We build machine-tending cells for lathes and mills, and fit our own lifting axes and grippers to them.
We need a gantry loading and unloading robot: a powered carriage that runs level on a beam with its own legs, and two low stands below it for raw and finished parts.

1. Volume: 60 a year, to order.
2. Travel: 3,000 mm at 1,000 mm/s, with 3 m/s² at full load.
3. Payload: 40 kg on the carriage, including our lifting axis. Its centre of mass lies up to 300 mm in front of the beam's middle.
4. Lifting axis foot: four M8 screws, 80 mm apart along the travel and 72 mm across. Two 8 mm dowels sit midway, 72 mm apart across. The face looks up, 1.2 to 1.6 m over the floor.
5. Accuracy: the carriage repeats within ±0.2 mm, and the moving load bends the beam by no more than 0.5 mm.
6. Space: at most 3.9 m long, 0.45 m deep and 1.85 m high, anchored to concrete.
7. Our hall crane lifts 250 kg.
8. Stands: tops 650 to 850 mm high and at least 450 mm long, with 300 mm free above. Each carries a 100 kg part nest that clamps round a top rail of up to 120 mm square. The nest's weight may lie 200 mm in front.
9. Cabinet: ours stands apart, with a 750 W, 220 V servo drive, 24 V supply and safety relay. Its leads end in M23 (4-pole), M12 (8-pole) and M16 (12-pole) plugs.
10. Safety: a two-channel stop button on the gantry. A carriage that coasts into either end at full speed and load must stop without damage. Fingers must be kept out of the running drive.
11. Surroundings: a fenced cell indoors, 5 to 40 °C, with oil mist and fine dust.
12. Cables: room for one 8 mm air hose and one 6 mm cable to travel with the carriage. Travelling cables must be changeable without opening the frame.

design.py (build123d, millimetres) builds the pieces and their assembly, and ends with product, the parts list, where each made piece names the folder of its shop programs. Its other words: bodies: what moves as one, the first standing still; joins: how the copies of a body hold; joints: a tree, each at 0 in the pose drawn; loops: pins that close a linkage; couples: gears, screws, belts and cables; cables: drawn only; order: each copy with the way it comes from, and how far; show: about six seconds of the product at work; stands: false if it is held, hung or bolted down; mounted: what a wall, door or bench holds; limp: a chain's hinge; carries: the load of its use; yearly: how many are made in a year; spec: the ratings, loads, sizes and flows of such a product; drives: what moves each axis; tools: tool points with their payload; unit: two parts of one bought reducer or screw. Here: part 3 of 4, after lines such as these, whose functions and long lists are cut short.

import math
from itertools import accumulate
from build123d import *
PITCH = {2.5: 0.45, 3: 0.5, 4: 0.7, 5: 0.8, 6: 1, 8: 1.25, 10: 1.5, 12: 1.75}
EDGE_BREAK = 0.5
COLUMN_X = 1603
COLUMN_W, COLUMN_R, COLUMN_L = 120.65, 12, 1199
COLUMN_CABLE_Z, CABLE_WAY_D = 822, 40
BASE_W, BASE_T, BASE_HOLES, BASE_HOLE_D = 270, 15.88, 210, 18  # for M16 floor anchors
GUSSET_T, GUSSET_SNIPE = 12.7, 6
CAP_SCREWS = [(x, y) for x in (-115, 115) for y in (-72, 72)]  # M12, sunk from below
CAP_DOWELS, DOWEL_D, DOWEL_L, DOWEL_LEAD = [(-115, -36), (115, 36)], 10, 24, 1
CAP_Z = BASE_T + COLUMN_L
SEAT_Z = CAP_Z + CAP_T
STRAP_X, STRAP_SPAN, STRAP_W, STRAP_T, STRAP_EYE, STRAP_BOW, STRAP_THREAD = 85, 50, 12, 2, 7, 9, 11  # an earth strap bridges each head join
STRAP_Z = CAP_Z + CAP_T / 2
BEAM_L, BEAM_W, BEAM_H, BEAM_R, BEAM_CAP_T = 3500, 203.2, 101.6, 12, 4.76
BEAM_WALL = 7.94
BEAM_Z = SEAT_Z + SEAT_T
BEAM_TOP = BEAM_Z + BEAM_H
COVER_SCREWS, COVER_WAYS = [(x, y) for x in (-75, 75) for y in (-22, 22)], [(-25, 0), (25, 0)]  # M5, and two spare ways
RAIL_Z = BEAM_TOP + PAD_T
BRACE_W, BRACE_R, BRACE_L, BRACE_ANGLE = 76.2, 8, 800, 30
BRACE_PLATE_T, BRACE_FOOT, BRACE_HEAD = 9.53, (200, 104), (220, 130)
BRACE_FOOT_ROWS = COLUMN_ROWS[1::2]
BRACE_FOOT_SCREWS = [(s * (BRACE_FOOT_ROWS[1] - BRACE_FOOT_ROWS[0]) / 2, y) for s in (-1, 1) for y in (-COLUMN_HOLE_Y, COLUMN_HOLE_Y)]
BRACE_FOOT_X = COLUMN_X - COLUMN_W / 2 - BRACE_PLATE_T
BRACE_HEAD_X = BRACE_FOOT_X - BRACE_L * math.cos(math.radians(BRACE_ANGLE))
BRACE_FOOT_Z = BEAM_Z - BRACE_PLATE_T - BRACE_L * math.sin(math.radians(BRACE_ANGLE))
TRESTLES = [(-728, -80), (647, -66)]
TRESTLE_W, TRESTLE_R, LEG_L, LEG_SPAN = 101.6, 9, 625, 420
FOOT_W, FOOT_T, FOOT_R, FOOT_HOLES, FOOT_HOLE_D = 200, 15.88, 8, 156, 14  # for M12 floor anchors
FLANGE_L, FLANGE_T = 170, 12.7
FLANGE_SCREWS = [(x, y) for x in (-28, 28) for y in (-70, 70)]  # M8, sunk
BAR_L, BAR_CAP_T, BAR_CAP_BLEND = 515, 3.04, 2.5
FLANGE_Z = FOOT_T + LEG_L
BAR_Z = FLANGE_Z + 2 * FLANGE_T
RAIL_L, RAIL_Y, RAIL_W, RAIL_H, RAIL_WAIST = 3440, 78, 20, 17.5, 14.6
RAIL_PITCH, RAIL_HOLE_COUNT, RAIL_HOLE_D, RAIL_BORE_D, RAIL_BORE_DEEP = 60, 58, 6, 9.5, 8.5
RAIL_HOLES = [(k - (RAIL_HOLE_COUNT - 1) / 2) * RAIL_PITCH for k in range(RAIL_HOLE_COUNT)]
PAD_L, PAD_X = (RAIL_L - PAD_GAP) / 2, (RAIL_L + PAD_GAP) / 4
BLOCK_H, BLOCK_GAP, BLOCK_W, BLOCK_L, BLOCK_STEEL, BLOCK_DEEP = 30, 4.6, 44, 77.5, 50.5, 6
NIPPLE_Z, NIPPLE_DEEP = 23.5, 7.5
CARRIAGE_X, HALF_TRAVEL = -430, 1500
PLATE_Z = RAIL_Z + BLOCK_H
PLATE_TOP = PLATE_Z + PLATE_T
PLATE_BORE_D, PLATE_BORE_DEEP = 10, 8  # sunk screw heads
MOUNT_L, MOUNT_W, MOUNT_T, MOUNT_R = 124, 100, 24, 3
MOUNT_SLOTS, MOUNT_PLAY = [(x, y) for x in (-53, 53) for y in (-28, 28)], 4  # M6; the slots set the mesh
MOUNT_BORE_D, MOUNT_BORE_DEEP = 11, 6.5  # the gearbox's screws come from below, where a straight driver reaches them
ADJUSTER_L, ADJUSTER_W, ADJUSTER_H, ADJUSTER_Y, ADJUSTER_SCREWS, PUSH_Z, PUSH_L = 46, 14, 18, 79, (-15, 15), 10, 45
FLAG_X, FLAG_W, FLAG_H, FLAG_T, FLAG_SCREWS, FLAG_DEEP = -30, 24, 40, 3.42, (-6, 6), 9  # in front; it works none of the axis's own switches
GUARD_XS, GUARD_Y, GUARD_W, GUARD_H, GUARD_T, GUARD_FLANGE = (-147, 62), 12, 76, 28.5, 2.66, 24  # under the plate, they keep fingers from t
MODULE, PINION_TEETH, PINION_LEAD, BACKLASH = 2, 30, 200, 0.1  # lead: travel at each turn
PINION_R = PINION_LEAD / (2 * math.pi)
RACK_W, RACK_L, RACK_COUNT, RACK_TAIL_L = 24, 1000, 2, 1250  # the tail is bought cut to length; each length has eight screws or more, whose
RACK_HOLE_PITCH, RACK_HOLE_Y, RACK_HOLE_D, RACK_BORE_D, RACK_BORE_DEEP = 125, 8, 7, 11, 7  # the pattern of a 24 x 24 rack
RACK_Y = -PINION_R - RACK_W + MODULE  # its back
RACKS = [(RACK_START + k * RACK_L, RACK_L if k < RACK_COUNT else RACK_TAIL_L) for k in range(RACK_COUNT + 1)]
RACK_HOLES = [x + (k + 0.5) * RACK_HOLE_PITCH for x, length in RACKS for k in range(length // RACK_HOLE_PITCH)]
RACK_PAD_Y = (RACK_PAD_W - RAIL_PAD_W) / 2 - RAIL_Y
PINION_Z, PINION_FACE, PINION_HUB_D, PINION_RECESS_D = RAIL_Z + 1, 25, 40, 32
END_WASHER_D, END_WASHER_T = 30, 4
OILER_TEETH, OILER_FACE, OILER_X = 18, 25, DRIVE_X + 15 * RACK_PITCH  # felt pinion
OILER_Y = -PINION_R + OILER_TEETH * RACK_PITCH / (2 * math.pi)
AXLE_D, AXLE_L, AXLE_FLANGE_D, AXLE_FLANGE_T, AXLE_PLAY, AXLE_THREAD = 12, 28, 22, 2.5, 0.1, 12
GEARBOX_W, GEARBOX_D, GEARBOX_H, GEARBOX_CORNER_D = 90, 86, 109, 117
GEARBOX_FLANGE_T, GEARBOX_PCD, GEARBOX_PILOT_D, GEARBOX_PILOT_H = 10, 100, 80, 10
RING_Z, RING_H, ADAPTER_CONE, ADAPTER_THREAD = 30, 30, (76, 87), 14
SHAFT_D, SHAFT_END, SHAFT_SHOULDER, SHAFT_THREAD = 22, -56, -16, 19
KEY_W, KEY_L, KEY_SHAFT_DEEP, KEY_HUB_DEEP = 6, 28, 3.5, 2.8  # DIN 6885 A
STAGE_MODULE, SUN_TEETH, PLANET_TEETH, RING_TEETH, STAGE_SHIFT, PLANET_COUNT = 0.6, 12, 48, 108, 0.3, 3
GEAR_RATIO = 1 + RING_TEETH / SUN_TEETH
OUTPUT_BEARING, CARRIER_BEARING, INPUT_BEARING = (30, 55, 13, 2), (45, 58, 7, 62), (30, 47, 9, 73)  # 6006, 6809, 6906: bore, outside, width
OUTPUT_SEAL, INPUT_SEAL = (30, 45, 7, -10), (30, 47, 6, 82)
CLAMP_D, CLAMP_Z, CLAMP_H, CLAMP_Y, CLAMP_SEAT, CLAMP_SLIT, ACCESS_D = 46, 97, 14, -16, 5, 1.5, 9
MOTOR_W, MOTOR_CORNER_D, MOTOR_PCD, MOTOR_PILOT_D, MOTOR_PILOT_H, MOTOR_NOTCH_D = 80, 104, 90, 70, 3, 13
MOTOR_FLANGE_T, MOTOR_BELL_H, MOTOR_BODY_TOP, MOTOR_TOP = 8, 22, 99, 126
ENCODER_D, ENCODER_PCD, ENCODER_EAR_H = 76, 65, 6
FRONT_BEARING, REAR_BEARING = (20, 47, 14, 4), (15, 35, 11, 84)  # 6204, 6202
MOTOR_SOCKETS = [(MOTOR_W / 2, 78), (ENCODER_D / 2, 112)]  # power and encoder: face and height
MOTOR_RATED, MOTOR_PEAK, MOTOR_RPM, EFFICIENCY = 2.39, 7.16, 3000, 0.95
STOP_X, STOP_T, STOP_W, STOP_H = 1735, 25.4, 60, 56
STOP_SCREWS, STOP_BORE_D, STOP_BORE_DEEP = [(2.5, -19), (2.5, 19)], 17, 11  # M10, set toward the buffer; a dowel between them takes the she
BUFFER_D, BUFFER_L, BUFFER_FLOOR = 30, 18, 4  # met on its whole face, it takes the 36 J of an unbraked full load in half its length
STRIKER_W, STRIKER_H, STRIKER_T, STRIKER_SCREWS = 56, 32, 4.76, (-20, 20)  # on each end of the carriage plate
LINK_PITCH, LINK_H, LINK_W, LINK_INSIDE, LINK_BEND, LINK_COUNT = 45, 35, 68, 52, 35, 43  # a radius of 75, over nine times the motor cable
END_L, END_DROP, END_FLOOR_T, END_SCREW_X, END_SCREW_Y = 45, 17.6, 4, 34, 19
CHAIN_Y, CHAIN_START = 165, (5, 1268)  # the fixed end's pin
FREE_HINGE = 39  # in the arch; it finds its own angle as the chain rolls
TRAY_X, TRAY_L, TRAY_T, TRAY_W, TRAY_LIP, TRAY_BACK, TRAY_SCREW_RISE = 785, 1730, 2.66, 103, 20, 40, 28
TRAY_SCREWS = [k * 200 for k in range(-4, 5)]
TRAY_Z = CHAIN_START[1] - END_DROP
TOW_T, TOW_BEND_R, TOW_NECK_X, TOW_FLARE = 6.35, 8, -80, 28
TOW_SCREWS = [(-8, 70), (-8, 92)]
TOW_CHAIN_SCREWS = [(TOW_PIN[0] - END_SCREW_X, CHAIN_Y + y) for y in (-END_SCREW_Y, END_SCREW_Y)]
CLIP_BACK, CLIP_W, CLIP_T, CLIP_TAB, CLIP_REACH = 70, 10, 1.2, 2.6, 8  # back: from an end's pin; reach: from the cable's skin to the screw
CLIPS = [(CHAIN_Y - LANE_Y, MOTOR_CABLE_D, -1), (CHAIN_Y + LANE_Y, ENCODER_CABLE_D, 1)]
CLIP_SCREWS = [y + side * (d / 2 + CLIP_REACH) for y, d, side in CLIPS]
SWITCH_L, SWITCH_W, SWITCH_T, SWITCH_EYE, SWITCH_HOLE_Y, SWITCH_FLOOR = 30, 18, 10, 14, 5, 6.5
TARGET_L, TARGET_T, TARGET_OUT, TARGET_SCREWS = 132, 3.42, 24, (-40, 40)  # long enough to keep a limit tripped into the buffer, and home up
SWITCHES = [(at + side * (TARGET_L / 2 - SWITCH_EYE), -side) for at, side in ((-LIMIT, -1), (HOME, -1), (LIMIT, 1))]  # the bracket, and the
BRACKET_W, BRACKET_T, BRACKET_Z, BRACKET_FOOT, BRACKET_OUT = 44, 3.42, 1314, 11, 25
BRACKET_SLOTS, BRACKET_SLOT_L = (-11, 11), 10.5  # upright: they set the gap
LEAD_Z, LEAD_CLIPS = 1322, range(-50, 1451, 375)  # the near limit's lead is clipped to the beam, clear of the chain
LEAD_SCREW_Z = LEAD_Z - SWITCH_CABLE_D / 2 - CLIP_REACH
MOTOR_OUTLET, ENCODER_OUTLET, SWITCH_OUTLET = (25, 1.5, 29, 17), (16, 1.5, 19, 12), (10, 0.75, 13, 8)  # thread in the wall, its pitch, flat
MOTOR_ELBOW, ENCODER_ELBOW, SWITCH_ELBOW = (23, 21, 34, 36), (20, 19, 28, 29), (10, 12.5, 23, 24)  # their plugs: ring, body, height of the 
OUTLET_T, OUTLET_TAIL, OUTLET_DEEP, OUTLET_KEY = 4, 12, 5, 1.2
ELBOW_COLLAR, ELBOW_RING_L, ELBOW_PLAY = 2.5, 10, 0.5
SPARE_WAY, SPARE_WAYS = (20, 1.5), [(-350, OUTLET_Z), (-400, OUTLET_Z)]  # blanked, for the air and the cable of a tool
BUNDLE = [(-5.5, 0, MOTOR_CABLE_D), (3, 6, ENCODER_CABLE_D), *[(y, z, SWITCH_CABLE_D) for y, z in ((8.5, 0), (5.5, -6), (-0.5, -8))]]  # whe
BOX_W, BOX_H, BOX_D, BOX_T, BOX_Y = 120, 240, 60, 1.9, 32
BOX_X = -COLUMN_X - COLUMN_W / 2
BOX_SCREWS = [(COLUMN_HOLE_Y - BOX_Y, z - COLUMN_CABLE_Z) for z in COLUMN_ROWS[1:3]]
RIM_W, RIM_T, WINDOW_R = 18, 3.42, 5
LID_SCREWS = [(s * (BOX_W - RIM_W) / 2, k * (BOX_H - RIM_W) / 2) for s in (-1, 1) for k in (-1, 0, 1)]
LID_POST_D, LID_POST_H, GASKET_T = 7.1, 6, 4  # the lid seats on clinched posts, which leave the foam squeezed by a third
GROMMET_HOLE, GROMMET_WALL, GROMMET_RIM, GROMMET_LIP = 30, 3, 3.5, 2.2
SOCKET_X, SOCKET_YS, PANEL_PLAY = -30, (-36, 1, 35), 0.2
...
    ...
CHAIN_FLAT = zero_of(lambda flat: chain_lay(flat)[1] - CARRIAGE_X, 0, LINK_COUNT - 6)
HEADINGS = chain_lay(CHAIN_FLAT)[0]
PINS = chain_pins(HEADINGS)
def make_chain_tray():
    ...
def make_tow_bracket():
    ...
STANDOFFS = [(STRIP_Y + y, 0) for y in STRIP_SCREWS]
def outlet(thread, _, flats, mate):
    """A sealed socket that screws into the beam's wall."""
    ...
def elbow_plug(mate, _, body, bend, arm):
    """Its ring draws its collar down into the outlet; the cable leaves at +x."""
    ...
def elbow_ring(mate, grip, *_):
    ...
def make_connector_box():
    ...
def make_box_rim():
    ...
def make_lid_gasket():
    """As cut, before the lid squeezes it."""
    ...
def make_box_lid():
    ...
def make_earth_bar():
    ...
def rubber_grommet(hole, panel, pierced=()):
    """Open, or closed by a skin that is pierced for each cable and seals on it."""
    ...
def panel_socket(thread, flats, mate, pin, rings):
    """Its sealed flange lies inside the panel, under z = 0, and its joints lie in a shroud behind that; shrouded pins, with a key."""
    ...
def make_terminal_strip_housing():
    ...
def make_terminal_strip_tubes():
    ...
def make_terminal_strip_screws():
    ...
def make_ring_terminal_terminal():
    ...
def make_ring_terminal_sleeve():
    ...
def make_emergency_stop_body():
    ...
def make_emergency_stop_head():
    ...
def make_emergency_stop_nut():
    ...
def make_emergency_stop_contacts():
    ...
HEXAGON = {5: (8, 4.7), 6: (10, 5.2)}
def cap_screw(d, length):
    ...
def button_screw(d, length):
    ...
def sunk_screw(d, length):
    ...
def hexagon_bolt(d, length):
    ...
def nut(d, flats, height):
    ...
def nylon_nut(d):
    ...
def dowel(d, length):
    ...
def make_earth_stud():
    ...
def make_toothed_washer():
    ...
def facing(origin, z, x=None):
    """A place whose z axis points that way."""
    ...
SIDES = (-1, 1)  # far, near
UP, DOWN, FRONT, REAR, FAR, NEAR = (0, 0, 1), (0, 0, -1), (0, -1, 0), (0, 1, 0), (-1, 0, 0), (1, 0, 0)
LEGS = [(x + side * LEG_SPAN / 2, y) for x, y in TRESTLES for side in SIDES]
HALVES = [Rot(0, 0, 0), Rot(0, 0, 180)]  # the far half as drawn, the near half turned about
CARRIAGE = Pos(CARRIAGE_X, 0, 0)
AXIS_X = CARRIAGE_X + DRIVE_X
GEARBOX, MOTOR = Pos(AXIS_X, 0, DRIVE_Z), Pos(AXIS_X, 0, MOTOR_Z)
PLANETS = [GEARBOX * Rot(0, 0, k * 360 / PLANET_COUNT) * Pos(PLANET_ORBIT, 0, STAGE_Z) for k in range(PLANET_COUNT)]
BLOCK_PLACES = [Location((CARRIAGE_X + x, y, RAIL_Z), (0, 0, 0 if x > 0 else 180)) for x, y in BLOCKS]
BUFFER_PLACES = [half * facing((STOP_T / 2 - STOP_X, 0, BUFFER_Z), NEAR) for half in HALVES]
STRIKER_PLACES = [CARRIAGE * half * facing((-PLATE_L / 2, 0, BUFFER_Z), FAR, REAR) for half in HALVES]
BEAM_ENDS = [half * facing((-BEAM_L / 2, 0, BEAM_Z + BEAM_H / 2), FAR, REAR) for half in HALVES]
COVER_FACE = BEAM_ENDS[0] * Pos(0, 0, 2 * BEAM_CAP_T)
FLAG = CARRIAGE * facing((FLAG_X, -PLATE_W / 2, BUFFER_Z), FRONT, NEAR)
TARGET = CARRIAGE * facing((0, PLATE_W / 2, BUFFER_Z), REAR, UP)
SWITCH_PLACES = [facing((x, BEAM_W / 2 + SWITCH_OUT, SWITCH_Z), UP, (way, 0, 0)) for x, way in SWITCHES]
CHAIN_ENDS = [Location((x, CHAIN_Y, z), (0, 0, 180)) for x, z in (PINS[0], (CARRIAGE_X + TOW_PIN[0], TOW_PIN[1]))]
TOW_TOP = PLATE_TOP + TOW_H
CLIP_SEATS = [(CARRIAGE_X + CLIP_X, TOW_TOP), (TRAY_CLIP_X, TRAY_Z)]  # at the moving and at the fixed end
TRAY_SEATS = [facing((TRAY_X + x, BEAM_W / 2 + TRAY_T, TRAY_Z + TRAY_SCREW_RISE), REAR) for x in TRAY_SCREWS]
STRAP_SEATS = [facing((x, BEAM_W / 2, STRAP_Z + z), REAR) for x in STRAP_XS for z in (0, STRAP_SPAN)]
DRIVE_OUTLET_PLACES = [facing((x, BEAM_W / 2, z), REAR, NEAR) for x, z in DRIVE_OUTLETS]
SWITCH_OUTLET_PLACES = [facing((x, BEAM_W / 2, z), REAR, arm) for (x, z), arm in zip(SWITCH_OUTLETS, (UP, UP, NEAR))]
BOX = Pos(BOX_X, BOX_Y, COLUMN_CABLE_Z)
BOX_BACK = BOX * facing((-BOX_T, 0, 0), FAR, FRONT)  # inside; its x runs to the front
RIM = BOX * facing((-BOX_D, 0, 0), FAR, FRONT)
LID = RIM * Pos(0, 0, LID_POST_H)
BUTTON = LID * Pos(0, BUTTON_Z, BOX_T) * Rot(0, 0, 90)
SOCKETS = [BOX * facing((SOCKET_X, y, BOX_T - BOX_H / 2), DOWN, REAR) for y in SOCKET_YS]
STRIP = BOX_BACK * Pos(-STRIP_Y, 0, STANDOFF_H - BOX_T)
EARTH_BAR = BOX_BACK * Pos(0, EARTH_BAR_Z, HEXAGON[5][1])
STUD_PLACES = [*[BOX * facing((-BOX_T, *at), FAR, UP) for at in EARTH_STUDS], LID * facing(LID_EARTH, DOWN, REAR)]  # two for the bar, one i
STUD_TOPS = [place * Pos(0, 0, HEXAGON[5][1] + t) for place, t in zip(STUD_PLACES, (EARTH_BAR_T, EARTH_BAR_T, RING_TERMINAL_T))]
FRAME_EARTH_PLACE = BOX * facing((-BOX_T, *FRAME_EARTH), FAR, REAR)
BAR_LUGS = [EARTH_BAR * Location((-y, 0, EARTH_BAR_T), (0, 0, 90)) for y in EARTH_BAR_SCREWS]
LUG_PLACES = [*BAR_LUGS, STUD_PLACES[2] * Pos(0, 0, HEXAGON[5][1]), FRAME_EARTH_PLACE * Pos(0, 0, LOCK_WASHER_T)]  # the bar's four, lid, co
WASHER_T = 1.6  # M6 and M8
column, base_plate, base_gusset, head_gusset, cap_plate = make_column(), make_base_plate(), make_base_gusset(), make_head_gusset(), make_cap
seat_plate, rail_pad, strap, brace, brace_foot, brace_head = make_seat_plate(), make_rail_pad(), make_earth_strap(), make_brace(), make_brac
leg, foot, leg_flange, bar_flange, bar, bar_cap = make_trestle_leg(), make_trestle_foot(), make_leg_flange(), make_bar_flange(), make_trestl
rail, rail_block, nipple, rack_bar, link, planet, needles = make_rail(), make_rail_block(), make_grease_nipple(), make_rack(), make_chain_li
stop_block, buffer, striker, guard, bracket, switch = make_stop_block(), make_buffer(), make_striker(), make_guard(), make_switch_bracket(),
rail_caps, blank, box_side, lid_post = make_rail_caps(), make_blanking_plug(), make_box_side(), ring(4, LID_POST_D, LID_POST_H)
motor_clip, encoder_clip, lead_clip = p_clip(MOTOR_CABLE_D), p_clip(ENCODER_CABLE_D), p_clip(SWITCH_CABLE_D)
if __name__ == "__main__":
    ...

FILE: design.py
    switch_outlet, switch_plug, switch_ring = outlet(*SWITCH_OUTLET), elbow_plug(SWITCH_OUTLET[3], *SWITCH_ELBOW), elbow_ring(SWITCH_OUTLET[3], *SWITCH_ELBOW)
    m2_5x10, m3x10, m3x12, m5x12, m5x16, m5x20, m5x30 = cap_screw(2.5, 10), cap_screw(3, 10), cap_screw(3, 12), cap_screw(5, 12), cap_screw(5, 16), cap_screw(5, 20), cap_screw(5, 30)
    m6x20, m6x30, m6x35, m8x20, m10x55 = cap_screw(6, 20), cap_screw(6, 30), cap_screw(6, 35), cap_screw(8, 20), cap_screw(10, 55)
    button_m4x8, button_m4x10, button_m6x16, button_m8x12 = button_screw(4, 8), button_screw(4, 10), button_screw(6, 16), button_screw(8, 12)
    button_m5x8, button_m5x10, button_m5x12, button_m5x16 = button_screw(5, 8), button_screw(5, 10), button_screw(5, 12), button_screw(5, 16)
    sunk_m4, sunk_m8, sunk_m12, dowel_pin = sunk_screw(4, 12), sunk_screw(8, 25), sunk_screw(12, 25), dowel(DOWEL_D, DOWEL_L)
    nut_m5, nylon_m5, nylon_m6, washer_m6, washer_m8 = nut(5, *HEXAGON[5]), nylon_nut(5), nylon_nut(6), ring(6.4, 12, WASHER_T), ring(8.4, 16, WASHER_T)
    standoff, stud, toothed_washer, lug, lug_sleeve = ring(2.5, STANDOFF_D, STANDOFF_H), make_earth_stud(), make_toothed_washer(), make_ring_terminal_terminal(), make_ring_terminal_sleeve()
    rise = Vector(math.cos(math.radians(BRACE_ANGLE)), 0, math.sin(math.radians(BRACE_ANGLE)))
    foot_places = [half * facing((COLUMN_W / 2 - COLUMN_X, 0, sum(BRACE_FOOT_ROWS) / 2), NEAR, UP) for half in HALVES]
    brace_seats = [place * Pos(x, y, BRACE_PLATE_T) for place in foot_places for x, y in BRACE_FOOT_SCREWS] + [facing((x, y, BEAM_Z - BRACE_PLATE_T), DOWN) for x, y in UNDER_HOLES]
    washer_z = SHAFT_END - EDGE_BREAK

    assembly = Compound(children=[
        *[Pos(s * COLUMN_X, 0, 0) * base_plate for s in SIDES],  # Base plate
        *[Pos(s * COLUMN_X, 0, BASE_T) * column for s in SIDES],  # Column
        *[Pos(s * COLUMN_X, 0, BASE_T) * Rot(0, 0, a) * facing((COLUMN_W / 2, GUSSET_T / 2, 0), FRONT, NEAR) * base_gusset for s in SIDES for a in range(0, 360, 90)],  # Base gusset
        *[Pos(s * COLUMN_X, 0, CAP_Z) * cap_plate for s in SIDES],  # Cap plate
        *[Pos(s * COLUMN_X, 0, CAP_Z) * half * facing((COLUMN_W / 2, -GUSSET_T / 2, 0), REAR, NEAR) * head_gusset for s in SIDES for half in HALVES],  # Head gusset
        *[Pos(s * COLUMN_X + x, y, CAP_Z) * dowel_pin for s in SIDES for x, y in CAP_DOWELS],  # Head dowel
        *[facing((s * COLUMN_X + x, y, CAP_Z), DOWN) * sunk_m12 for s in SIDES for x, y in CAP_SCREWS],  # Head screw
        Pos(0, 0, BEAM_Z) * make_beam(),  # Beam-1
        BEAM_ENDS[1] * make_beam_cap(),  # Beam cap-1
        BEAM_ENDS[0] * make_open_beam_cap(),  # Open beam cap-1
        BEAM_ENDS[0] * Pos(0, 0, BEAM_CAP_T) * make_beam_cover(),  # Beam cover-1
        *[COVER_FACE * Pos(x, y) * button_m5x10 for x, y in COVER_SCREWS],  # Cover screw
        *[place * toothed_washer for place in STRAP_SEATS],  # Strap washer
        *[facing((x, BEAM_W / 2 + LOCK_WASHER_T, STRAP_Z + STRAP_SPAN / 2), REAR, UP) * strap for x in STRAP_XS],  # Earth strap
        *[place * Pos(0, 0, LOCK_WASHER_T + STRAP_T) * button_m5x12 for place in STRAP_SEATS],  # Strap screw
        *[Pos(s * COLUMN_X, 0, SEAT_Z) * seat_plate for s in SIDES],  # Seat plate
        Pos(-COLUMN_X, 0, BEAM_Z + BEAM_WALL) * rubber_grommet(CABLE_WAY_D, BEAM_WALL),  # Beam grommet-1
        *[Pos(0, RAIL_Y, BEAM_TOP) * half * Pos(PAD_X, 0) * rail_pad for half in HALVES],  # Rail pad
        Pos(-PAD_X, RACK_PAD_Y, BEAM_TOP) * make_rack_pad(),  # Rack pad-1
        Pos(PAD_X, RACK_PAD_Y, BEAM_TOP) * make_near_rack_pad(),  # Near rack pad-1
        *[half * facing((-BRACE_FOOT_X, 0, BRACE_FOOT_Z), FRONT, rise) * brace for half in HALVES],  # Brace
        *[place * brace_foot for place in foot_places],  # Brace foot
        *[half * Pos(-BRACE_HEAD_X, 0, BEAM_Z - BRACE_PLATE_T) * brace_head for half in HALVES],  # Brace head
        *[place * washer_m8 for place in brace_seats],  # Brace washer
        *[place * Pos(0, 0, WASHER_T) * m8x20 for place in brace_seats],  # Brace screw
        *[Pos(x, y, 0) * foot for x, y in LEGS],  # Trestle foot
        *[Pos(x, y, FOOT_T) * leg for x, y in LEGS],  # Trestle leg
        *[Pos(x, y, FLANGE_Z) * leg_flange for x, y in LEGS],  # Leg flange
        *[Pos(x, y, FLANGE_Z + FLANGE_T) * bar_flange for x, y in LEGS],  # Bar flange
        *[Pos(x, y, BAR_Z + TRESTLE_W / 2) * bar for x, y in TRESTLES],  # Trestle bar
        *[facing((x + s * BAR_L / 2, y, BAR_Z + TRESTLE_W / 2), (s, 0, 0), REAR) * bar_cap for x, y in TRESTLES for s in SIDES],  # Bar cap
        *[Pos(x + dx, y + dy, BAR_Z) * sunk_m8 for x, y in LEGS for dx, dy in FLANGE_SCREWS],  # Flange screw
        *[Pos(0, s * RAIL_Y, RAIL_Z) * rail for s in SIDES],  # Rail
        *[Pos(x, s * RAIL_Y, RAIL_Z + RAIL_H - RAIL_BORE_DEEP) * m5x20 for s in SIDES for x in RAIL_HOLES],  # Rail screw
        *[Pos(0, s * RAIL_Y, RAIL_Z) * rail_caps for s in SIDES],  # Rail caps
        *[Pos(x, RACK_Y, RAIL_Z) * rack_bar for x, _ in RACKS[:-1]],  # Rack
        Pos(RACKS[-1][0], RACK_Y, RAIL_Z) * make_rack_tail(),  # Rack tail-1
        *[Pos(x, RACK_Y + RACK_HOLE_Y, RAIL_Z + RACK_W - RACK_BORE_DEEP) * m6x30 for x in RACK_HOLES],  # Rack screw
        *[Pos(s * STOP_X, 0, BEAM_TOP - BEAM_WALL) * dowel_pin for s in SIDES],  # Stop dowel
        *[half * Pos(-STOP_X, 0, BEAM_TOP) * stop_block for half in HALVES],  # Stop block
        *[Pos(x, y, BEAM_TOP + STOP_H - STOP_BORE_DEEP) * m10x55 for x, y in STOP_HOLES],  # Stop screw
        *[place * buffer for place in BUFFER_PLACES],  # Buffer
        *[place * Pos(0, 0, BUFFER_FLOOR) * button_m6x16 for place in BUFFER_PLACES],  # Buffer screw
        *[place * rail_block for place in BLOCK_PLACES],  # Rail block
        *[place * facing((BLOCK_L / 2, 0, NIPPLE_Z), NEAR, UP) * nipple for place in BLOCK_PLACES],  # Grease nipple
        CARRIAGE * Pos(0, 0, PLATE_Z) * make_carriage_plate(),  # Carriage plate-1
        *[CARRIAGE * Pos(x, y, PLATE_TOP - PLATE_BORE_DEEP) * m5x12 for x, y in PLATE_BORES],  # Block screw
        *[place * striker for place in STRIKER_PLACES],  # Striker
        *[place * Pos(x, 0, STRIKER_T) * sunk_m4 for place in STRIKER_PLACES for x in STRIKER_SCREWS],  # Striker screw
        CARRIAGE * Pos(OILER_X, OILER_Y, PLATE_Z - AXLE_L) * make_oiler_axle(),  # Oiler axle-1
        CARRIAGE * Pos(OILER_X, OILER_Y, PLATE_Z - AXLE_L + AXLE_FLANGE_T) * make_felt_pinion(),  # Felt pinion-1
        CARRIAGE * Pos(OILER_X, OILER_Y, PLATE_TOP - PLATE_BORE_DEEP) * m5x16,  # Oiler screw-1
        *[CARRIAGE * Pos(x, GUARD_Y, PLATE_Z) * guard for x in GUARD_XS],  # Guard
        *[CARRIAGE * facing((x, y, PLATE_Z - GUARD_T), DOWN) * button_m4x10 for x, y in PLATE_TAPS[4]],  # Guard screw
        Pos(AXIS_X, 0, PLATE_TOP) * make_gearbox_mount(),  # Gearbox mount-1
        *[GEARBOX * Pos(x, y, 0) * washer_m6 for x, y in MOUNT_SLOTS],  # Mount washer
        *[GEARBOX * Pos(x, y, WASHER_T) * m6x35 for x, y in MOUNT_SLOTS],  # Mount screw
        Pos(AXIS_X, ADJUSTER_Y, PLATE_TOP) * make_adjuster_block(),  # Adjuster block-1
        *[Pos(AXIS_X + x, ADJUSTER_Y, PLATE_TOP + ADJUSTER_H) * m5x30 for x in ADJUSTER_SCREWS],  # Adjuster screw
        facing((AXIS_X, MOUNT_W / 2 + PUSH_L, PLATE_TOP + PUSH_Z), REAR) * hexagon_bolt(6, PUSH_L),  # Push screw-1
        facing((AXIS_X, ADJUSTER_Y + ADJUSTER_W / 2, PLATE_TOP + PUSH_Z), REAR) * nut(6, *HEXAGON[6]),  # Lock nut-1

        GEARBOX * make_gearbox_output_housing(),  # Gearbox output housing-1
        GEARBOX * make_gearbox_ring_gear(),  # Gearbox ring gear-1
        GEARBOX * make_gearbox_adapter(),  # Gearbox adapter-1
        GEARBOX * make_gearbox_carrier(),  # Gearbox carrier-1
        GEARBOX * make_gearbox_sun_shaft(),  # Gearbox sun shaft-1
        *[place * Pos(0, 0, 0.1) * planet for place in PLANETS],  # Gearbox planet
        *[place * needles for place in PLANETS],  # Gearbox needles
        GEARBOX * Pos(0, 0, OUTPUT_BEARING[3]) * inner_ring(*OUTPUT_BEARING),  # Output bearing inner-1
        GEARBOX * Pos(0, 0, OUTPUT_BEARING[3]) * outer_ring(*OUTPUT_BEARING),  # Output bearing outer-1
        GEARBOX * Pos(0, 0, CARRIER_BEARING[3]) * inner_ring(*CARRIER_BEARING),  # Carrier bearing inner-1
        GEARBOX * Pos(0, 0, CARRIER_BEARING[3]) * outer_ring(*CARRIER_BEARING),  # Carrier bearing outer-1
        GEARBOX * Pos(0, 0, INPUT_BEARING[3]) * inner_ring(*INPUT_BEARING),  # Input bearing inner-1
        GEARBOX * Pos(0, 0, INPUT_BEARING[3]) * outer_ring(*INPUT_BEARING),  # Input bearing outer-1
        GEARBOX * Pos(0, 0, OUTPUT_SEAL[3]) * lip_seal(*OUTPUT_SEAL),  # Output shaft seal-1
        GEARBOX * facing((0, 0, INPUT_SEAL[3] + INPUT_SEAL[2]), DOWN) * lip_seal(*INPUT_SEAL),  # Input shaft seal-1
        GEARBOX * facing((CLAMP_SEAT, CLAMP_Y, CLAMP_Z), NEAR) * m5x16,  # Clamp screw-1
        GEARBOX * facing((GEARBOX_W / 2, CLAMP_Y, CLAMP_Z), NEAR) * make_access_plug(),  # Access plug-1
        *[GEARBOX * facing((x, y, MOUNT_BORE_DEEP - MOUNT_T), DOWN) * m6x35 for x, y in corners(GEARBOX_PCD)],  # Gearbox screw
        *[GEARBOX * Pos(x, y, GEARBOX_FLANGE_T) * nylon_m6 for x, y in corners(GEARBOX_PCD)],  # Gearbox nut
        GEARBOX * facing((SHAFT_D / 2 - KEY_SHAFT_DEEP, 0, (SHAFT_END + SHAFT_SHOULDER) / 2), NEAR, UP) * make_key(),  # Key-1
        Pos(AXIS_X, 0, PINION_Z) * make_pinion(),  # Pinion-1
        GEARBOX * facing((0, 0, washer_z), DOWN) * make_end_washer(),  # End washer-1
        GEARBOX * facing((0, 0, washer_z - END_WASHER_T), DOWN) * m8x20,  # Pinion screw-1
        MOTOR * make_motor_flange(),  # Motor flange-1
        MOTOR * make_motor_housing(),  # Motor housing-1
        MOTOR * make_motor_stator(),  # Motor stator-1
        MOTOR * make_motor_windings(),  # Motor windings-1
        MOTOR * make_motor_rotor(),  # Motor rotor-1
        MOTOR * make_motor_magnets(),  # Motor magnets-1
        MOTOR * Pos(0, 0, FRONT_BEARING[3]) * inner_ring(*FRONT_BEARING),  # Front bearing inner-1
        MOTOR * Pos(0, 0, FRONT_BEARING[3]) * outer_ring(*FRONT_BEARING),  # Front bearing outer-1
        MOTOR * Pos(0, 0, REAR_BEARING[3]) * inner_ring(*REAR_BEARING),  # Rear bearing inner-1
        MOTOR * Pos(0, 0, REAR_BEARING[3]) * outer_ring(*REAR_BEARING),  # Rear bearing outer-1
        MOTOR * make_encoder_disc(),  # Encoder disc-1
        MOTOR * make_encoder_board(),  # Encoder board-1
        MOTOR * make_encoder_cap(),  # Encoder cap-1
        *[MOTOR * Pos(x, y, MOTOR_BODY_TOP + ENCODER_EAR_H) * m3x12 for x, y in corners(ENCODER_PCD)],  # Encoder screw
        *[MOTOR * Pos(x, y, MOTOR_FLANGE_T) * m6x20 for x, y in corners(MOTOR_PCD)],  # Motor screw
        MOTOR * socket_plane(*MOTOR_SOCKETS[0]).location * make_motor_plug(),  # Motor plug-1
        MOTOR * socket_plane(*MOTOR_SOCKETS[1]).location * make_encoder_plug(),  # Encoder plug-1
        FLAG * make_flag(),  # Flag-1
        *[FLAG * Pos(x, 0, FLAG_T) * button_m4x10 for x in FLAG_SCREWS],  # Flag screw
        TARGET * make_target(),  # Target-1
        *[TARGET * Pos(0, y, TARGET_T) * button_m4x10 for y in TARGET_SCREWS],  # Target screw
        CARRIAGE * Pos(0, 0, PLATE_TOP) * make_tow_bracket(),  # Tow bracket-1
        *[CARRIAGE * Pos(x, y, PLATE_TOP + TOW_T) * button_m5x16 for x, y in TOW_SCREWS],  # Tow screw
        Location((TRAY_X, BEAM_W / 2, TRAY_Z), (0, 0, 90)) * make_chain_tray(),  # Chain tray-1
        *[place * toothed_washer for place in TRAY_SEATS],  # Tray washer
        *[place * Pos(0, 0, LOCK_WASHER_T) * button_m5x12 for place in TRAY_SEATS],  # Tray screw
        CHAIN_ENDS[0] * make_chain_fixed_end(),  # Chain fixed end-1
        CHAIN_ENDS[1] * make_chain_moving_end(),  # Chain moving end-1
        *[Location((x, CHAIN_Y, z), (0, -a, 0)) * link for (x, z), a in zip(PINS, HEADINGS)],  # Chain link
        *[CHAIN_ENDS[0] * Pos(END_SCREW_X, s * END_SCREW_Y, END_FLOOR_T - END_DROP) * button_m5x16 for s in SIDES],  # Fixed end screw
        *[CHAIN_ENDS[0] * facing((END_SCREW_X, s * END_SCREW_Y, -END_DROP - TRAY_T), DOWN) * nylon_m5 for s in SIDES],  # Fixed end nut
        *[CARRIAGE * Pos(x, y, TOW_TOP + END_FLOOR_T) * button_m5x10 for x, y in TOW_CHAIN_SCREWS],  # Moving end screw
        *[Location((x, CLIPS[0][0], z), (0, 0, -90)) * motor_clip for x, z in CLIP_SEATS],  # Motor cable clip
        *[Location((x, CLIPS[1][0], z), (0, 0, 90)) * encoder_clip for x, z in CLIP_SEATS],  # Encoder cable clip
        *[Pos(x, y, z + CLIP_TAB) * button_m4x8 for x, z in CLIP_SEATS for y in CLIP_SCREWS],  # Clip screw
        *[facing((x, BEAM_W / 2, BRACKET_Z), REAR, UP) * bracket for x, _ in SWITCHES],  # Switch bracket
        *[facing((x + dx, BEAM_W / 2 + BRACKET_T, BRACKET_Z), REAR) * button_m5x12 for x, _ in SWITCHES for dx in BRACKET_SLOTS],  # Bracket screw
        *[place * switch for place in SWITCH_PLACES],  # Proximity switch
        *[place * Pos(0, s * SWITCH_HOLE_Y, SWITCH_FLOOR) * m3x10 for place in SWITCH_PLACES for s in SIDES],  # Switch screw
        *[facing((x, BEAM_W / 2, LEAD_Z), REAR, DOWN) * lead_clip for x in LEAD_CLIPS],  # Wall clip
        *[facing((x, BEAM_W / 2 + CLIP_TAB, LEAD_SCREW_Z), REAR) * button_m4x10 for x in LEAD_CLIPS],  # Wall clip screw
        DRIVE_OUTLET_PLACES[0] * outlet(*MOTOR_OUTLET),  # Motor outlet-1
        DRIVE_OUTLET_PLACES[0] * elbow_plug(MOTOR_OUTLET[3], *MOTOR_ELBOW),  # Motor elbow plug-1
        DRIVE_OUTLET_PLACES[0] * elbow_ring(MOTOR_OUTLET[3], *MOTOR_ELBOW),  # Motor elbow ring-1
        DRIVE_OUTLET_PLACES[1] * outlet(*ENCODER_OUTLET),  # Encoder outlet-1
        DRIVE_OUTLET_PLACES[1] * elbow_plug(ENCODER_OUTLET[3], *ENCODER_ELBOW),  # Encoder elbow plug-1
        DRIVE_OUTLET_PLACES[1] * elbow_ring(ENCODER_OUTLET[3], *ENCODER_ELBOW),  # Encoder elbow ring-1
        *[place * switch_outlet for place in SWITCH_OUTLET_PLACES],  # Switch outlet
        *[place * switch_plug for place in SWITCH_OUTLET_PLACES],  # Switch elbow plug
        *[place * switch_ring for place in SWITCH_OUTLET_PLACES],  # Switch elbow ring
        *[place * blank for place in [*[facing((x, BEAM_W / 2, z), REAR) for x, z in SPARE_WAYS], *[COVER_FACE * Pos(x, y) for x, y in COVER_WAYS]]],  # Blanking plug
        BOX * make_connector_box(),  # Connector box-1
        *[BOX * facing((0, s * (BOX_W / 2 - BOX_T), 0), (0, s, 0), NEAR) * box_side for s in SIDES],  # Box side
        RIM * make_box_rim(),  # Box rim-1
        *[RIM * Pos(x, y) * lid_post for x, y in LID_SCREWS],  # Lid post
        RIM * Pos(0, 0, (RIM_T + LID_POST_H - GASKET_T) / 2) * make_lid_gasket(),  # Lid gasket-1
        *[BOX_BACK * Pos(-y, z) * button_m8x12 for y, z in BOX_SCREWS],  # Box screw
        BOX_BACK * Pos(BOX_Y, 0) * rubber_grommet(GROMMET_HOLE, BOX_T, BUNDLE),  # Box grommet-1
        SOCKETS[0] * panel_socket(*POWER_SOCKET, POWER_PINS),  # Power socket-1
        SOCKETS[0] * Pos(0, 0, BOX_T) * nut(*POWER_SOCKET[:2], SOCKET_NUT_T),  # Power socket nut-1
        SOCKETS[1] * panel_socket(*M12_SOCKET, M12_PINS),  # M12 socket-1
        SOCKETS[1] * Pos(0, 0, BOX_T) * nut(*M12_SOCKET[:2], SOCKET_NUT_T),  # M12 socket nut-1
        SOCKETS[2] * panel_socket(*CONTROL_SOCKET, CONTROL_PINS),  # Control socket-1
        SOCKETS[2] * Pos(0, 0, BOX_T) * nut(*CONTROL_SOCKET[:2], SOCKET_NUT_T),  # Control socket nut-1
        STRIP * make_terminal_strip_housing(),  # Terminal strip-1
        STRIP * make_terminal_strip_tubes(),  # Terminal tubes-1
        STRIP * make_terminal_strip_screws(),  # Terminal screws-1
        *[STRIP * Pos(x, 0, STRIP_SEAT) * m2_5x10 for x in STRIP_SCREWS],  # Strip screw
        *[BOX * facing((0, y, z), FAR) * standoff for y, z in STANDOFFS],  # Standoff
        *[place * Pos(0, 0, -BOX_T) * stud for place in STUD_PLACES],  # Earth stud
        *[place * nut_m5 for low, top in zip(STUD_PLACES, STUD_TOPS) for place in (low, top * Pos(0, 0, LOCK_WASHER_T))],  # Earth nut
        EARTH_BAR * make_earth_bar(),  # Earth bar-1
        *[place * lug for place in LUG_PLACES],  # Earth terminal
        *[place * lug_sleeve for place in LUG_PLACES],  # Earth sleeve
        *[place * toothed_washer for place in [*STUD_TOPS, FRAME_EARTH_PLACE]],  # Toothed washer
        *[place * Pos(0, 0, RING_TERMINAL_T) * toothed_washer for place in BAR_LUGS],  # Earth bar washer
        *[place * Pos(0, 0, RING_TERMINAL_T + LOCK_WASHER_T) * button_m5x8 for place in BAR_LUGS],  # Earth bar screw
        LUG_PLACES[5] * Pos(0, 0, RING_TERMINAL_T) * button_m5x12,  # Earth screw-1
        LID * make_box_lid(),  # Box lid-1
        *[LID * Pos(y, z, BOX_T) * button_m4x10 for y, z in LID_SCREWS],  # Lid screw
        BUTTON * make_emergency_stop_body(),  # Stop button body-1
        BUTTON * make_emergency_stop_head(),  # Stop button head-1
        BUTTON * Pos(0, 0, EMERGENCY_STOP_PANEL - BOX_T) * make_emergency_stop_nut(),  # Stop button nut-1
        BUTTON * make_emergency_stop_contacts(),  # Stop button contacts-1
    ])


# ================================================================ product
def copies(name, *numbers):
    return [f"{name}-{k}" for k in numbers]


def every(name, count):
    return copies(name, *range(1, count + 1))


def put(names, way=None, travel=60, **more):
    step = {"put": [names] if isinstance(names, str) else names, **more}
    return {**step, "from": way, "travel": travel} if way else step


def group(name, *steps):
    return {"group": name, "steps": list(steps)}


def made(material, finish, *names):
    return {name: {"folder": name.lower().replace(" ", "_"), "material": material, "finish": finish} for name in names}


def sold(name, material, finish, grams, threads=(), **more):
    return {"bought": name, "material": material, "finish": finish, "grams": grams, **({"threads": list(threads)} if threads else {}), **more}


def thread(d, start, end, male=False, pitch=None):
    return {"male": male, "d": d, "pitch": pitch or PITCH[d], "from": start, "to": end}


def socket_pieces(name, unit, sizes, *grams):
    return {f"{name} socket": sold(unit, "brass, nickel plated", "nickel", grams[0], [thread(sizes[0], (0, 0, 0), (0, 0, SOCKET_THREAD_L), True, 1.5)]),
            f"{name} socket nut": sold(unit, "brass, nickel plated", "nickel", grams[1], [thread(sizes[0], (0, 0, 0), (0, 0, SOCKET_NUT_T), False, 1.5)])}


def outlet_pieces(name, kind, sizes, *grams):
    (d, pitch, _, mate), collar = sizes, ELBOW_COLLAR - OUTLET_DEEP
    return {f"{name} outlet": sold(f"circular panel socket {kind}", "brass, nickel plated", "nickel", grams[0],
                                   [thread(d, (0, 0, -OUTLET_TAIL), (0, 0, 0), True, pitch), thread(mate, (0, 0, collar - 1), (0, 0, OUTLET_T), False, 1)]),
            f"{name} elbow plug": sold(f"angled cable plug {kind}", "pa66", "black plastic", grams[1]),
            f"{name} elbow ring": sold(f"angled cable plug {kind}", "brass, nickel plated", "nickel", grams[2], [thread(mate, (0, 0, collar), (0, 0, OUTLET_T), True, 1)])}


PAINT = "#e2e3d8 paint"
PAINTED = ["Base plate", "Column", "Base gusset", "Cap plate", "Head gusset", "Beam", "Beam cap", "Open beam cap", "Beam cover", "Seat plate", "Rail pad", "Rack pad", "Near rack pad",
           "Brace", "Brace foot", "Brace head", "Trestle foot", "Trestle leg", "Leg flange", "Bar flange", "Trestle bar", "Bar cap"]
STANDARD = {
    "ISO10642 M12x25": ["Head screw"], "ISO10642 M8x25": ["Flange screw"], "ISO10642 M4x12": ["Striker screw"], "ISO2338 10x24": ["Head dowel", "Stop dowel"],
    "ISO4762 M10x55": ["Stop screw"], "ISO4762 M8x20": ["Brace screw", "Pinion screw"], "ISO4762 M6x35": ["Mount screw", "Gearbox screw"], "ISO4762 M6x30": ["Rack screw"],
    "ISO4762 M6x20": ["Motor screw"], "ISO4762 M5x30": ["Adjuster screw"], "ISO4762 M5x20": ["Rail screw"],
    "ISO4762 M5x16": ["Oiler screw", "Clamp screw"], "ISO4762 M5x12": ["Block screw"], "ISO4762 M3x12": ["Encoder screw"], "ISO4762 M3x10": ["Switch screw"], "ISO4762 M2.5x10": ["Strip screw"],
    "ISO7380 M8x12": ["Box screw"], "ISO7380 M6x16": ["Buffer screw"], "ISO7380 M5x16": ["Tow screw", "Fixed end screw"], "ISO7380 M5x12": ["Tray screw", "Bracket screw", "Earth screw", "Strap screw"],
    "ISO7380 M5x10": ["Moving end screw", "Cover screw"], "ISO7380 M5x8": ["Earth bar screw"],
    "ISO7380 M4x10": ["Flag screw", "Target screw", "Guard screw", "Wall clip screw", "Lid screw"], "ISO7380 M4x8": ["Clip screw"],
    "ISO4017 M6x45": ["Push screw"], "ISO4032 M6": ["Lock nut"], "ISO4032 M5": ["Earth nut"], "ISO7040 M6": ["Gearbox nut"], "ISO7040 M5": ["Fixed end nut"],
    "ISO7089 M8": ["Brace washer"], "ISO7089 M6": ["Mount washer"],
    "STANDOFF M4x6": ["Lid post"], "STANDOFF M2.5x6": ["Standoff"], "STUD M5x16": ["Earth stud"],
}
PLATED = [f"{name} screw" for name in ("Head", "Flange", "Brace", "Stop", "Buffer", "Mount", "Gearbox", "Motor", "Encoder", "Adjuster", "Flag", "Target", "Tow", "Clip",
                                       "Striker", "Earth", "Earth bar", "Strap", "Tray", "Cover")]
RAIL_SET = "profile rail 20 with two standard carriages, 3440 long, 17.8 kN"
RACK_SET = "helical rack and pinion set, module 2, 30 teeth, hardened and ground, with its felt oiling pinion"
GEARBOX_UNIT = "planetary gearbox, 90 frame, 10:1, 100 N m, 5 arcmin"
MOTOR_UNIT = "AC servo motor, 80 frame, 220 V, 750 W, 2.39 N m, 3000 rpm, 17-bit absolute encoder"
CHAIN_SET = "drag chain 25 x 50, pitch 45, radius 75, with dividers and end links"
BUTTON_UNIT = "emergency stop button 22 mm, 40 mm head, twist release, 2 NC"
STRIP_UNIT = "terminal strip, 6 poles, 2.5 mm2, 450 V, 24 A"
STRIP_POLE_XS = [(k - (TERMINAL_STRIP_POLES - 1) / 2) * TERMINAL_STRIP_PITCH for k in range(TERMINAL_STRIP_POLES)]
STRIP_CLAMPS = [(x, s * TERMINAL_STRIP_SY) for x in STRIP_POLE_XS for s in SIDES]
LUG_UNIT = "crimp ring terminal M5, red, 0.5-1.5 mm2"
TOOTHED = ["Toothed washer", "Earth bar washer", "Strap washer", "Tray washer"]
CONNECTORS = {
    **socket_pieces("Power", "motor power panel inlet M23, rear mount, 4 shrouded pins, 500 V, 25 A", POWER_SOCKET, 60, 6),
    **socket_pieces("M12", "circular panel inlet M12 A, rear mount, 8 shrouded pins, 30 V, 2 A", M12_SOCKET, 22, 3),
    **socket_pieces("Control", "circular panel inlet M16, rear mount, 12 shrouded pins, 60 V, 3 A", CONTROL_SOCKET, 36, 5),
    **outlet_pieces("Motor", "M17 power, 4 poles, screened, 630 V, 20 A", MOTOR_OUTLET, 45, 28, 18),
    **outlet_pieces("Encoder", "M12 A, 8 poles, screened, 30 V, 2 A", ENCODER_OUTLET, 18, 16, 14),
    **outlet_pieces("Switch", "M8 A, 3 poles, 60 V, 3 A", SWITCH_OUTLET, 7, 4, 3),
}
GEARBOX_PARTS = {
    "Gearbox output housing": sold(GEARBOX_UNIT, "steel C45", "black paint", 1150),
    "Gearbox ring gear": sold(GEARBOX_UNIT, "alloy steel 42CrMo4", "bright steel", 560),
    "Gearbox adapter": sold(GEARBOX_UNIT, "aluminium 6061-T6", "black paint", 630, [thread(6, (x, y, GEARBOX_H), (x, y, GEARBOX_H - ADAPTER_THREAD)) for x, y in corners(MOTOR_PCD)]),
    "Gearbox carrier": sold(GEARBOX_UNIT, "alloy steel 42CrMo4", "ground steel", 850, [thread(8, (0, 0, SHAFT_END), (0, 0, SHAFT_END + SHAFT_THREAD))]),
    "Gearbox sun shaft": sold(GEARBOX_UNIT, "case-hardening steel 16MnCr5", "ground steel", 240, [thread(5, (-CLAMP_SLIT / 2, CLAMP_Y, CLAMP_Z), (-14, CLAMP_Y, CLAMP_Z))]),
    "Gearbox planet": sold(GEARBOX_UNIT, "case-hardening steel 16MnCr5", "ground steel", 74),
    "Gearbox needles": sold(GEARBOX_UNIT, "bearing steel 100Cr6", "ground steel", 8),
    **{f"{name} bearing {part}": sold(GEARBOX_UNIT, "bearing steel 100Cr6", "ground steel", grams) for name, pair in (("Output", (40, 76)), ("Carrier", (15, 25)), ("Input", (18, 32))) for part, grams in zip(("inner", "outer"), pair)},
    **{f"{name} shaft seal": sold(GEARBOX_UNIT, "rubber NBR", "black rubber", 8) for name in ("Output", "Input")},
}
MOTOR_PARTS = {
    "Motor flange": sold(MOTOR_UNIT, "aluminium A380", "aluminium", 265),
    "Motor housing": sold(MOTOR_UNIT, "aluminium 6063-T6", "black paint", 470, [thread(3, (x, y, MOTOR_BODY_TOP), (x, y, MOTOR_BODY_TOP - 8)) for x, y in corners(ENCODER_PCD)]),
    "Motor stator": sold(MOTOR_UNIT, "electrical steel M270-35A", "dark steel", 525),
    "Motor windings": sold(MOTOR_UNIT, "copper", "copper", 290),
    "Motor rotor": sold(MOTOR_UNIT, "steel C45", "ground steel", 520),
    "Motor magnets": sold(MOTOR_UNIT, "neodymium", "nickel", 96),
    **{f"{name} bearing {part}": sold(MOTOR_UNIT, "bearing steel 100Cr6", "ground steel", grams) for name, pair in (("Front", (34, 72)), ("Rear", (15, 30))) for part, grams in zip(("inner", "outer"), pair)},
    "Encoder disc": sold(MOTOR_UNIT, "stainless steel 304", "bright steel", 10),
    "Encoder board": sold(MOTOR_UNIT, "FR4", "green plastic", 10),
    "Encoder cap": sold(MOTOR_UNIT, "PBT-GF30", "black plastic", 95),
}
GEARBOX_COPIES = [copy for name in GEARBOX_PARTS for copy in every(name, PLANET_COUNT if name in ("Gearbox planet", "Gearbox needles") else 1)]
MOTOR_COPIES = [f"{name}-1" for name in MOTOR_PARTS]
LINKS = every("Chain link", LINK_COUNT)
ON_PINION = ["Pinion-1", "Key-1", "End washer-1", "Pinion screw-1", "Gearbox carrier-1", "Output bearing inner-1", "Carrier bearing inner-1", *every("Gearbox needles", PLANET_COUNT)]
ON_ROTOR = ["Motor rotor-1", "Motor magnets-1", "Encoder disc-1", "Front bearing inner-1", "Rear bearing inner-1", "Gearbox sun shaft-1", "Input bearing inner-1", "Clamp screw-1"]
ON_CARRIAGE = [
    "Carriage plate-1", *every("Rail block", 4), *every("Grease nipple", 4), *every("Block screw", len(PLATE_BORES)), "Oiler axle-1", "Oiler screw-1", *every("Guard", 2), *every("Guard screw", 4),
    *every("Striker", 2), *every("Striker screw", 4),
    "Gearbox mount-1", *every("Mount washer", 4), *every("Mount screw", 4), "Adjuster block-1", *every("Adjuster screw", 2), "Push screw-1", "Lock nut-1",
    *[copy for copy in GEARBOX_COPIES + MOTOR_COPIES if copy not in ON_PINION + ON_ROTOR and "planet" not in copy],
    "Access plug-1", *every("Gearbox screw", 4), *every("Gearbox nut", 4), *every("Motor screw", 4), *every("Encoder screw", 4), "Motor plug-1", "Encoder plug-1",
    "Flag-1", *every("Flag screw", 2), "Target-1", *every("Target screw", 2), "Tow bracket-1", *every("Tow screw", 2), "Chain moving end-1", *every("Moving end screw", 2),
    "Motor cable clip-1", "Encoder cable clip-1", *every("Clip screw", 2),
]
PINION_TURN = -360 / PINION_LEAD  # degrees a millimetre
THRUST = GEAR_RATIO * EFFICIENCY * 1000 / PINION_R  # newtons at the rack for each N m at the motor
SPEED = MOTOR_RPM / 60 / GEAR_RATIO * PINION_LEAD

# Arc welds: the frame MAG, with its pads stitched; the box TIG, tight all round.
PADS = [*every("Rail pad", 2), "Rack pad-1", "Near rack pad-1"]
WELDS = [
    *[(f"Column-{k}", f"{plate}-{k}") for k in (1, 2) for plate in ("Base plate", "Cap plate")],
    *[(f"Base gusset-{k + 1}", f"{to}-{k // 4 + 1}") for k in range(8) for to in ("Column", "Base plate")],
    *[(f"Head gusset-{k + 1}", f"{to}-{k // 2 + 1}") for k in range(4) for to in ("Column", "Cap plate")],
    *[(copy, "Beam-1") for copy in ["Beam cap-1", "Open beam cap-1", *every("Seat plate", 2), *PADS]],
    *[(f"Brace-{k}", f"Brace {end}-{k}") for k in (1, 2) for end in ("foot", "head")],
    *[(f"Trestle leg-{k}", f"{plate}-{k}") for k in range(1, 5) for plate in ("Trestle foot", "Leg flange")],
    *[(f"{plate}-{k + 1}", f"Trestle bar-{k // 2 + 1}") for k in range(4) for plate in ("Bar flange", "Bar cap")],
    *[(copy, to) for copy in every("Box side", 2) for to in ("Connector box-1", "Box rim-1")], ("Box rim-1", "Connector box-1"),
]
PRESSED = [
    *[(f"Head dowel-{k + 1}", f"Cap plate-{k // 2 + 1}") for k in range(4)], *[(copy, "Beam-1") for copy in every("Stop dowel", 2)],
    *[(f"Rail caps-{k}", f"Rail-{k}") for k in (1, 2)],
    *[(copy, "Connector box-1") for copy in [*every("Standoff", 2), *every("Earth stud", 2)]], ("Earth stud-3", "Box lid-1"),
    *[(copy, "Box rim-1") for copy in every("Lid post", len(LID_SCREWS))],  # studs, standoffs and posts are self-clinching: the sheet flows into their grooves
    ("Access plug-1", "Gearbox adapter-1"),
    ("Motor plug-1", "Motor housing-1"), ("Encoder plug-1", "Encoder cap-1"),  # they push on and are held by their own latches
]


def column_steps(k):
    return group(
        f"column {k}", put(f"Base plate-{k}"), put(f"Column-{k}", UP), put(copies("Base gusset", *range(4 * k - 3, 4 * k + 1)), UP, 220), put(f"Cap plate-{k}", UP),
        put(f"Head gusset-{2 * k - 1}", NEAR, 100), put(f"Head gusset-{2 * k}", FAR, 100), put(copies("Head dowel", 2 * k - 1, 2 * k), UP))


def brace_steps(k, way):
    return [
        group(f"brace {k}", put(f"Brace-{k}"), put(f"Brace foot-{k}", (-way, 0, 0)), put(f"Brace head-{k}", UP)), put(f"@brace {k}", FRONT, 250),
        *[put(copies(name, *range(first, first + 4)), side, 25) for first, side in ((4 * k - 3, (way, 0, 0)), (4 * k + 5, DOWN)) for name in ("Brace washer", "Brace screw")]]


def trestle_steps(k):
    pair = (2 * k - 1, 2 * k)
    return [
        *[step for n in pair for step in (group(f"leg {n}", put(f"Trestle foot-{n}"), put(f"Trestle leg-{n}", UP), put(f"Leg flange-{n}", UP)), put(f"@leg {n}", FRONT, 400))],
        group(f"bar {k}", put(f"Trestle bar-{k}"), put(f"Bar cap-{pair[0]}", FAR), put(f"Bar cap-{pair[1]}", NEAR), put(copies("Bar flange", *pair), DOWN)),
        put(f"@bar {k}", UP, 100), put(copies("Flange screw", *range(8 * k - 7, 8 * k + 1)), path=[(0, 0, 140), (0, -300, 0)])]


def block_steps(k, way, travel):
    """The angled nipple is screwed in first: on the rail it has no room to turn."""
    return [group(f"block {k}", put(f"Rail block-{k}"), put(f"Grease nipple-{k}", way, 10)), put(f"@block {k}", FAR, travel)]


def lug_steps(way, *numbers):
    return [put([f"Earth terminal-{k}", f"Earth sleeve-{k}"], way, 70) for k in numbers]


def plug_step(name, k=1):
    return put([f"{name} elbow plug-{k}", f"{name} elbow ring-{k}"], REAR, 20)


OUT_OF_MESH = [(0, 5, 0), (0, 0, 120)]
ORDER = [
    column_steps(1), column_steps(2), put("@column 1"), put("@column 2", FRONT, 400),  # the columns stand loose until the beam is on; they are shimmed and anchored last
    group("beam", put("Beam-1"), put("Open beam cap-1", FAR), put("Beam cap-1", NEAR), put(every("Seat plate", 2), DOWN), put(PADS, UP),
          put("Beam grommet-1", DOWN, 40)),
    put("@beam", UP, 100), put(every("Head screw", 8), path=[(0, 0, -200), (0, -250, 0)]), *brace_steps(1, 1), *brace_steps(2, -1),
    put(every("Strap washer", 4), REAR, 10), put(every("Earth strap", 2), REAR, 20), put(every("Strap screw", 4), REAR, 20),
    put(every("Rail", 2), UP), put(every("Rail screw", 2 * RAIL_HOLE_COUNT), UP, 30), put(every("Rail caps", 2), UP, 10),
    *[put(copy, UP) for copy in [*every("Rack", RACK_COUNT), "Rack tail-1"]], put(every("Rack screw", len(RACK_HOLES)), UP, 40),
    *block_steps(3, NEAR, 1500), *block_steps(4, NEAR, 1500), *block_steps(1, FAR, 1300), *block_steps(2, FAR, 1300),
    group("plate", put("Oiler axle-1"), put("Felt pinion-1", UP, 30), put("Carriage plate-1", UP), put("Oiler screw-1", UP, 30), put(every("Guard", 2), DOWN), put(every("Guard screw", 4), DOWN, 40),
          put("Striker-1", FAR, 20), put("Striker-2", NEAR, 20), put(copies("Striker screw", 1, 2), FAR, 20), put(copies("Striker screw", 3, 4), NEAR, 20)),
    put("@plate", path=OUT_OF_MESH), put(every("Block screw", len(PLATE_BORES)), UP, 25),
    group("drive", put(GEARBOX_COPIES), put("Clamp screw-1", NEAR), put("Gearbox mount-1", DOWN, 70),
          put(copies("Gearbox nut", 1, 2), FAR, 30), put(copies("Gearbox nut", 3, 4), NEAR, 30), put(every("Gearbox screw", 4), DOWN, 80),
          put("Key-1", NEAR, 15), put("Pinion-1", DOWN), put("End washer-1", DOWN, 20), put("Pinion screw-1", DOWN, 30)),
    put("@drive", path=OUT_OF_MESH), put(every("Mount washer", 4), UP, 10), put(every("Mount screw", 4), UP, 40),
    put("Adjuster block-1", UP), put(every("Adjuster screw", 2), UP, 35), put("Lock nut-1", REAR, 20), put("Push screw-1", REAR, 50),
    group("motor", put(MOTOR_COPIES), put(every("Encoder screw", 4), UP, 35)), put("@motor", UP), put(every("Motor screw", 4), UP, 130),
    put("Access plug-1", NEAR, 15),  # the clamp screw comes loose in the gearbox, and is tightened through this hole only now
    put(every("Stop dowel", 2), UP, 20), put(every("Stop block", 2), UP), put(every("Stop screw", 4), UP, 70),
    put("Buffer-1", NEAR), put("Buffer-2", FAR), put("Buffer screw-1", NEAR, 35), put("Buffer screw-2", FAR, 35),
    put("Flag-1", FRONT), put(every("Flag screw", 2), FRONT, 15), put("Target-1", REAR), put(every("Target screw", 2), REAR, 15),
    *[step for k in (1, 2, 3) for step in (
        group(f"switch {k}", put(f"Switch bracket-{k}"), put(f"Proximity switch-{k}", UP), put(copies("Switch screw", 2 * k - 1, 2 * k), UP, 20)), put(f"@switch {k}", REAR))],
    put(every("Bracket screw", 6), REAR, 20),
    put(["Motor outlet-1", "Encoder outlet-1", *every("Switch outlet", 3), *every("Blanking plug", 2)], REAR, 20),  # each outlet's lead is drawn in first, by a tape from the hand hole
    put(every("Wall clip", len(LEAD_CLIPS)), REAR), put(every("Wall clip screw", len(LEAD_CLIPS)), REAR, 20),
    put("Chain tray-1", REAR), put(every("Tray washer", len(TRAY_SCREWS)), REAR, 10), put(every("Tray screw", len(TRAY_SCREWS)), REAR, 20), put("Tow bracket-1", UP), put(every("Tow screw", 2), UP, 20),
    put(["Chain fixed end-1", "Chain moving end-1"], UP), put([*every("Fixed end screw", 2), *every("Moving end screw", 2)], UP, 20), put(every("Fixed end nut", 2), DOWN, 15),
    *[put(copy, in_place="opened") for copy in LINKS],  # the chain comes snapped together, and is snapped onto its two ends
    put([*every("Motor cable clip", 2), *every("Encoder cable clip", 2)], UP), put(every("Clip screw", 4), UP, 20), put(["Motor plug-1", "Encoder plug-1"], REAR, 20),
    plug_step("Motor"), plug_step("Encoder"), *[plug_step("Switch", k) for k in (1, 2, 3)],
    group("box", put("Connector box-1"), put("Box side-1", FRONT), put("Box side-2", REAR), put("Box rim-1", FAR),
          put([*every("Lid post", len(LID_SCREWS)), *every("Earth stud", 2), *every("Standoff", 2)], NEAR, 20), put("Box grommet-1", NEAR, 15),
          *[step for name, y in (("Power", SOCKET_YS[0]), ("Control", SOCKET_YS[2]), ("M12", SOCKET_YS[1])) for step in (
              put(f"{name} socket-1", path=[(0, 0, 30), (0, -y, 0), (0, 0, 30), (-60, 0, 0)]), put(f"{name} socket nut-1", DOWN, 25))],
          put(["Terminal strip-1", "Terminal tubes-1", "Terminal screws-1"], FAR, 70), put(every("Strip screw", 2), FAR, 70),
          *[put(names, FAR, 70) for names in (copies("Earth nut", 1, 3), "Earth bar-1", every("Toothed washer", 2), copies("Earth nut", 2, 4))]),
    put("@box", FAR), put(every("Box screw", 2), FAR, 70), put("Toothed washer-4", FAR, 70), *lug_steps(FAR, 6), put("Earth screw-1", FAR, 70),

    *lug_steps(FAR, 1, 2, 3, 4), put(every("Earth bar washer", 4), FAR, 70), put(every("Earth bar screw", 4), FAR, 70),
    group("lid", put("Box lid-1"), put("Earth stud-3", FAR, 20), put("Earth nut-5", NEAR), *lug_steps(NEAR, 5), put("Toothed washer-3", NEAR), put("Earth nut-6", NEAR),
          put(["Stop button body-1", "Stop button head-1"], FAR, 25), put("Stop button nut-1", NEAR, 25), put("Stop button contacts-1", NEAR, 25)),
    put("Lid gasket-1", FAR, 20), put("@lid", FAR, 90), put(every("Lid screw", len(LID_SCREWS)), FAR, 20),
    put("Beam cover-1", FAR, 20), put([*every("Cover screw", 4), *copies("Blanking plug", 3, 4)], FAR, 20),  # once the swarf is blown out and the cables are in
    *trestle_steps(1), *trestle_steps(2),
]


def run(start, end, steps=6, acceleration=3000):
    """One move of the carriage between two places, given in links laid down; the chain rolls along with it."""
    count = abs(end - start) * steps
    lays = [chain_lay(CHAIN_FLAT + start + (end - start) * k / count) for k in range(count + 1)]
    first, last, moves = lays[0][1], lays[-1][1], []
    for (_, before), (headings, x) in zip(lays, lays[1:]):
        middle = (before + x) / 2
        speed = min(SPEED, math.sqrt(2 * acceleration * min(abs(middle - first), abs(last - middle))))
        bends = {f"chain {k + 1}": round(now - drawn, 3) for k, (now, drawn) in enumerate(zip(chain_bends(headings), chain_bends(HEADINGS))) if k + 1 != FREE_HINGE}
        moves.append({"move": {"X": round(x - CARRIAGE_X, 3), **bends}, "seconds": round(abs(x - before) / speed, 3), "steady": True})
    return moves


def on(body, *stations):
    return [[body, list(at), list(way)] for at, way in stations]


def cable(d, through, finish="black rubber"):
    return {"d": d, "finish": finish, "through": through}


def backward(stations):
    return [(at, -Vector(way)) for at, way in stations[::-1]]


def in_box(x, y, z):
    return (BOX * Pos(x, y, z)).position


def elbow_mouth(place, elbow):
    """Where a cable enters an angled plug."""
    return (place * Pos(elbow[3], 0, elbow[2])).position, -place.x_axis.direction


def through_frame(x, z, k):
    """From an outlet along the inside of the beam, down the far column and into the box, at its place in the bundle."""
    y, out, _ = BUNDLE[k]
    floor, bend = BEAM_Z + BEAM_WALL + 12 + out, 38
    along = [((x - 160, y, floor), FAR), ((160 - COLUMN_X, y, floor), FAR)] if x > 400 - COLUMN_X else []
    return [((x, BEAM_W / 2 - OUTLET_TAIL, z), FRONT), ((x, y + 50, z), FRONT), ((x - 40, y, z), FAR), *along,
            ((bend - COLUMN_X, y, BEAM_Z + bend + out), FAR), ((-COLUMN_X - out, y, BEAM_Z), DOWN), ((-COLUMN_X - out, y, COLUMN_CABLE_Z + bend), DOWN),
            ((-COLUMN_X - bend, y, COLUMN_CABLE_Z + out), FAR), ((BOX_X - BOX_T, y, COLUMN_CABLE_Z + out), FAR)]
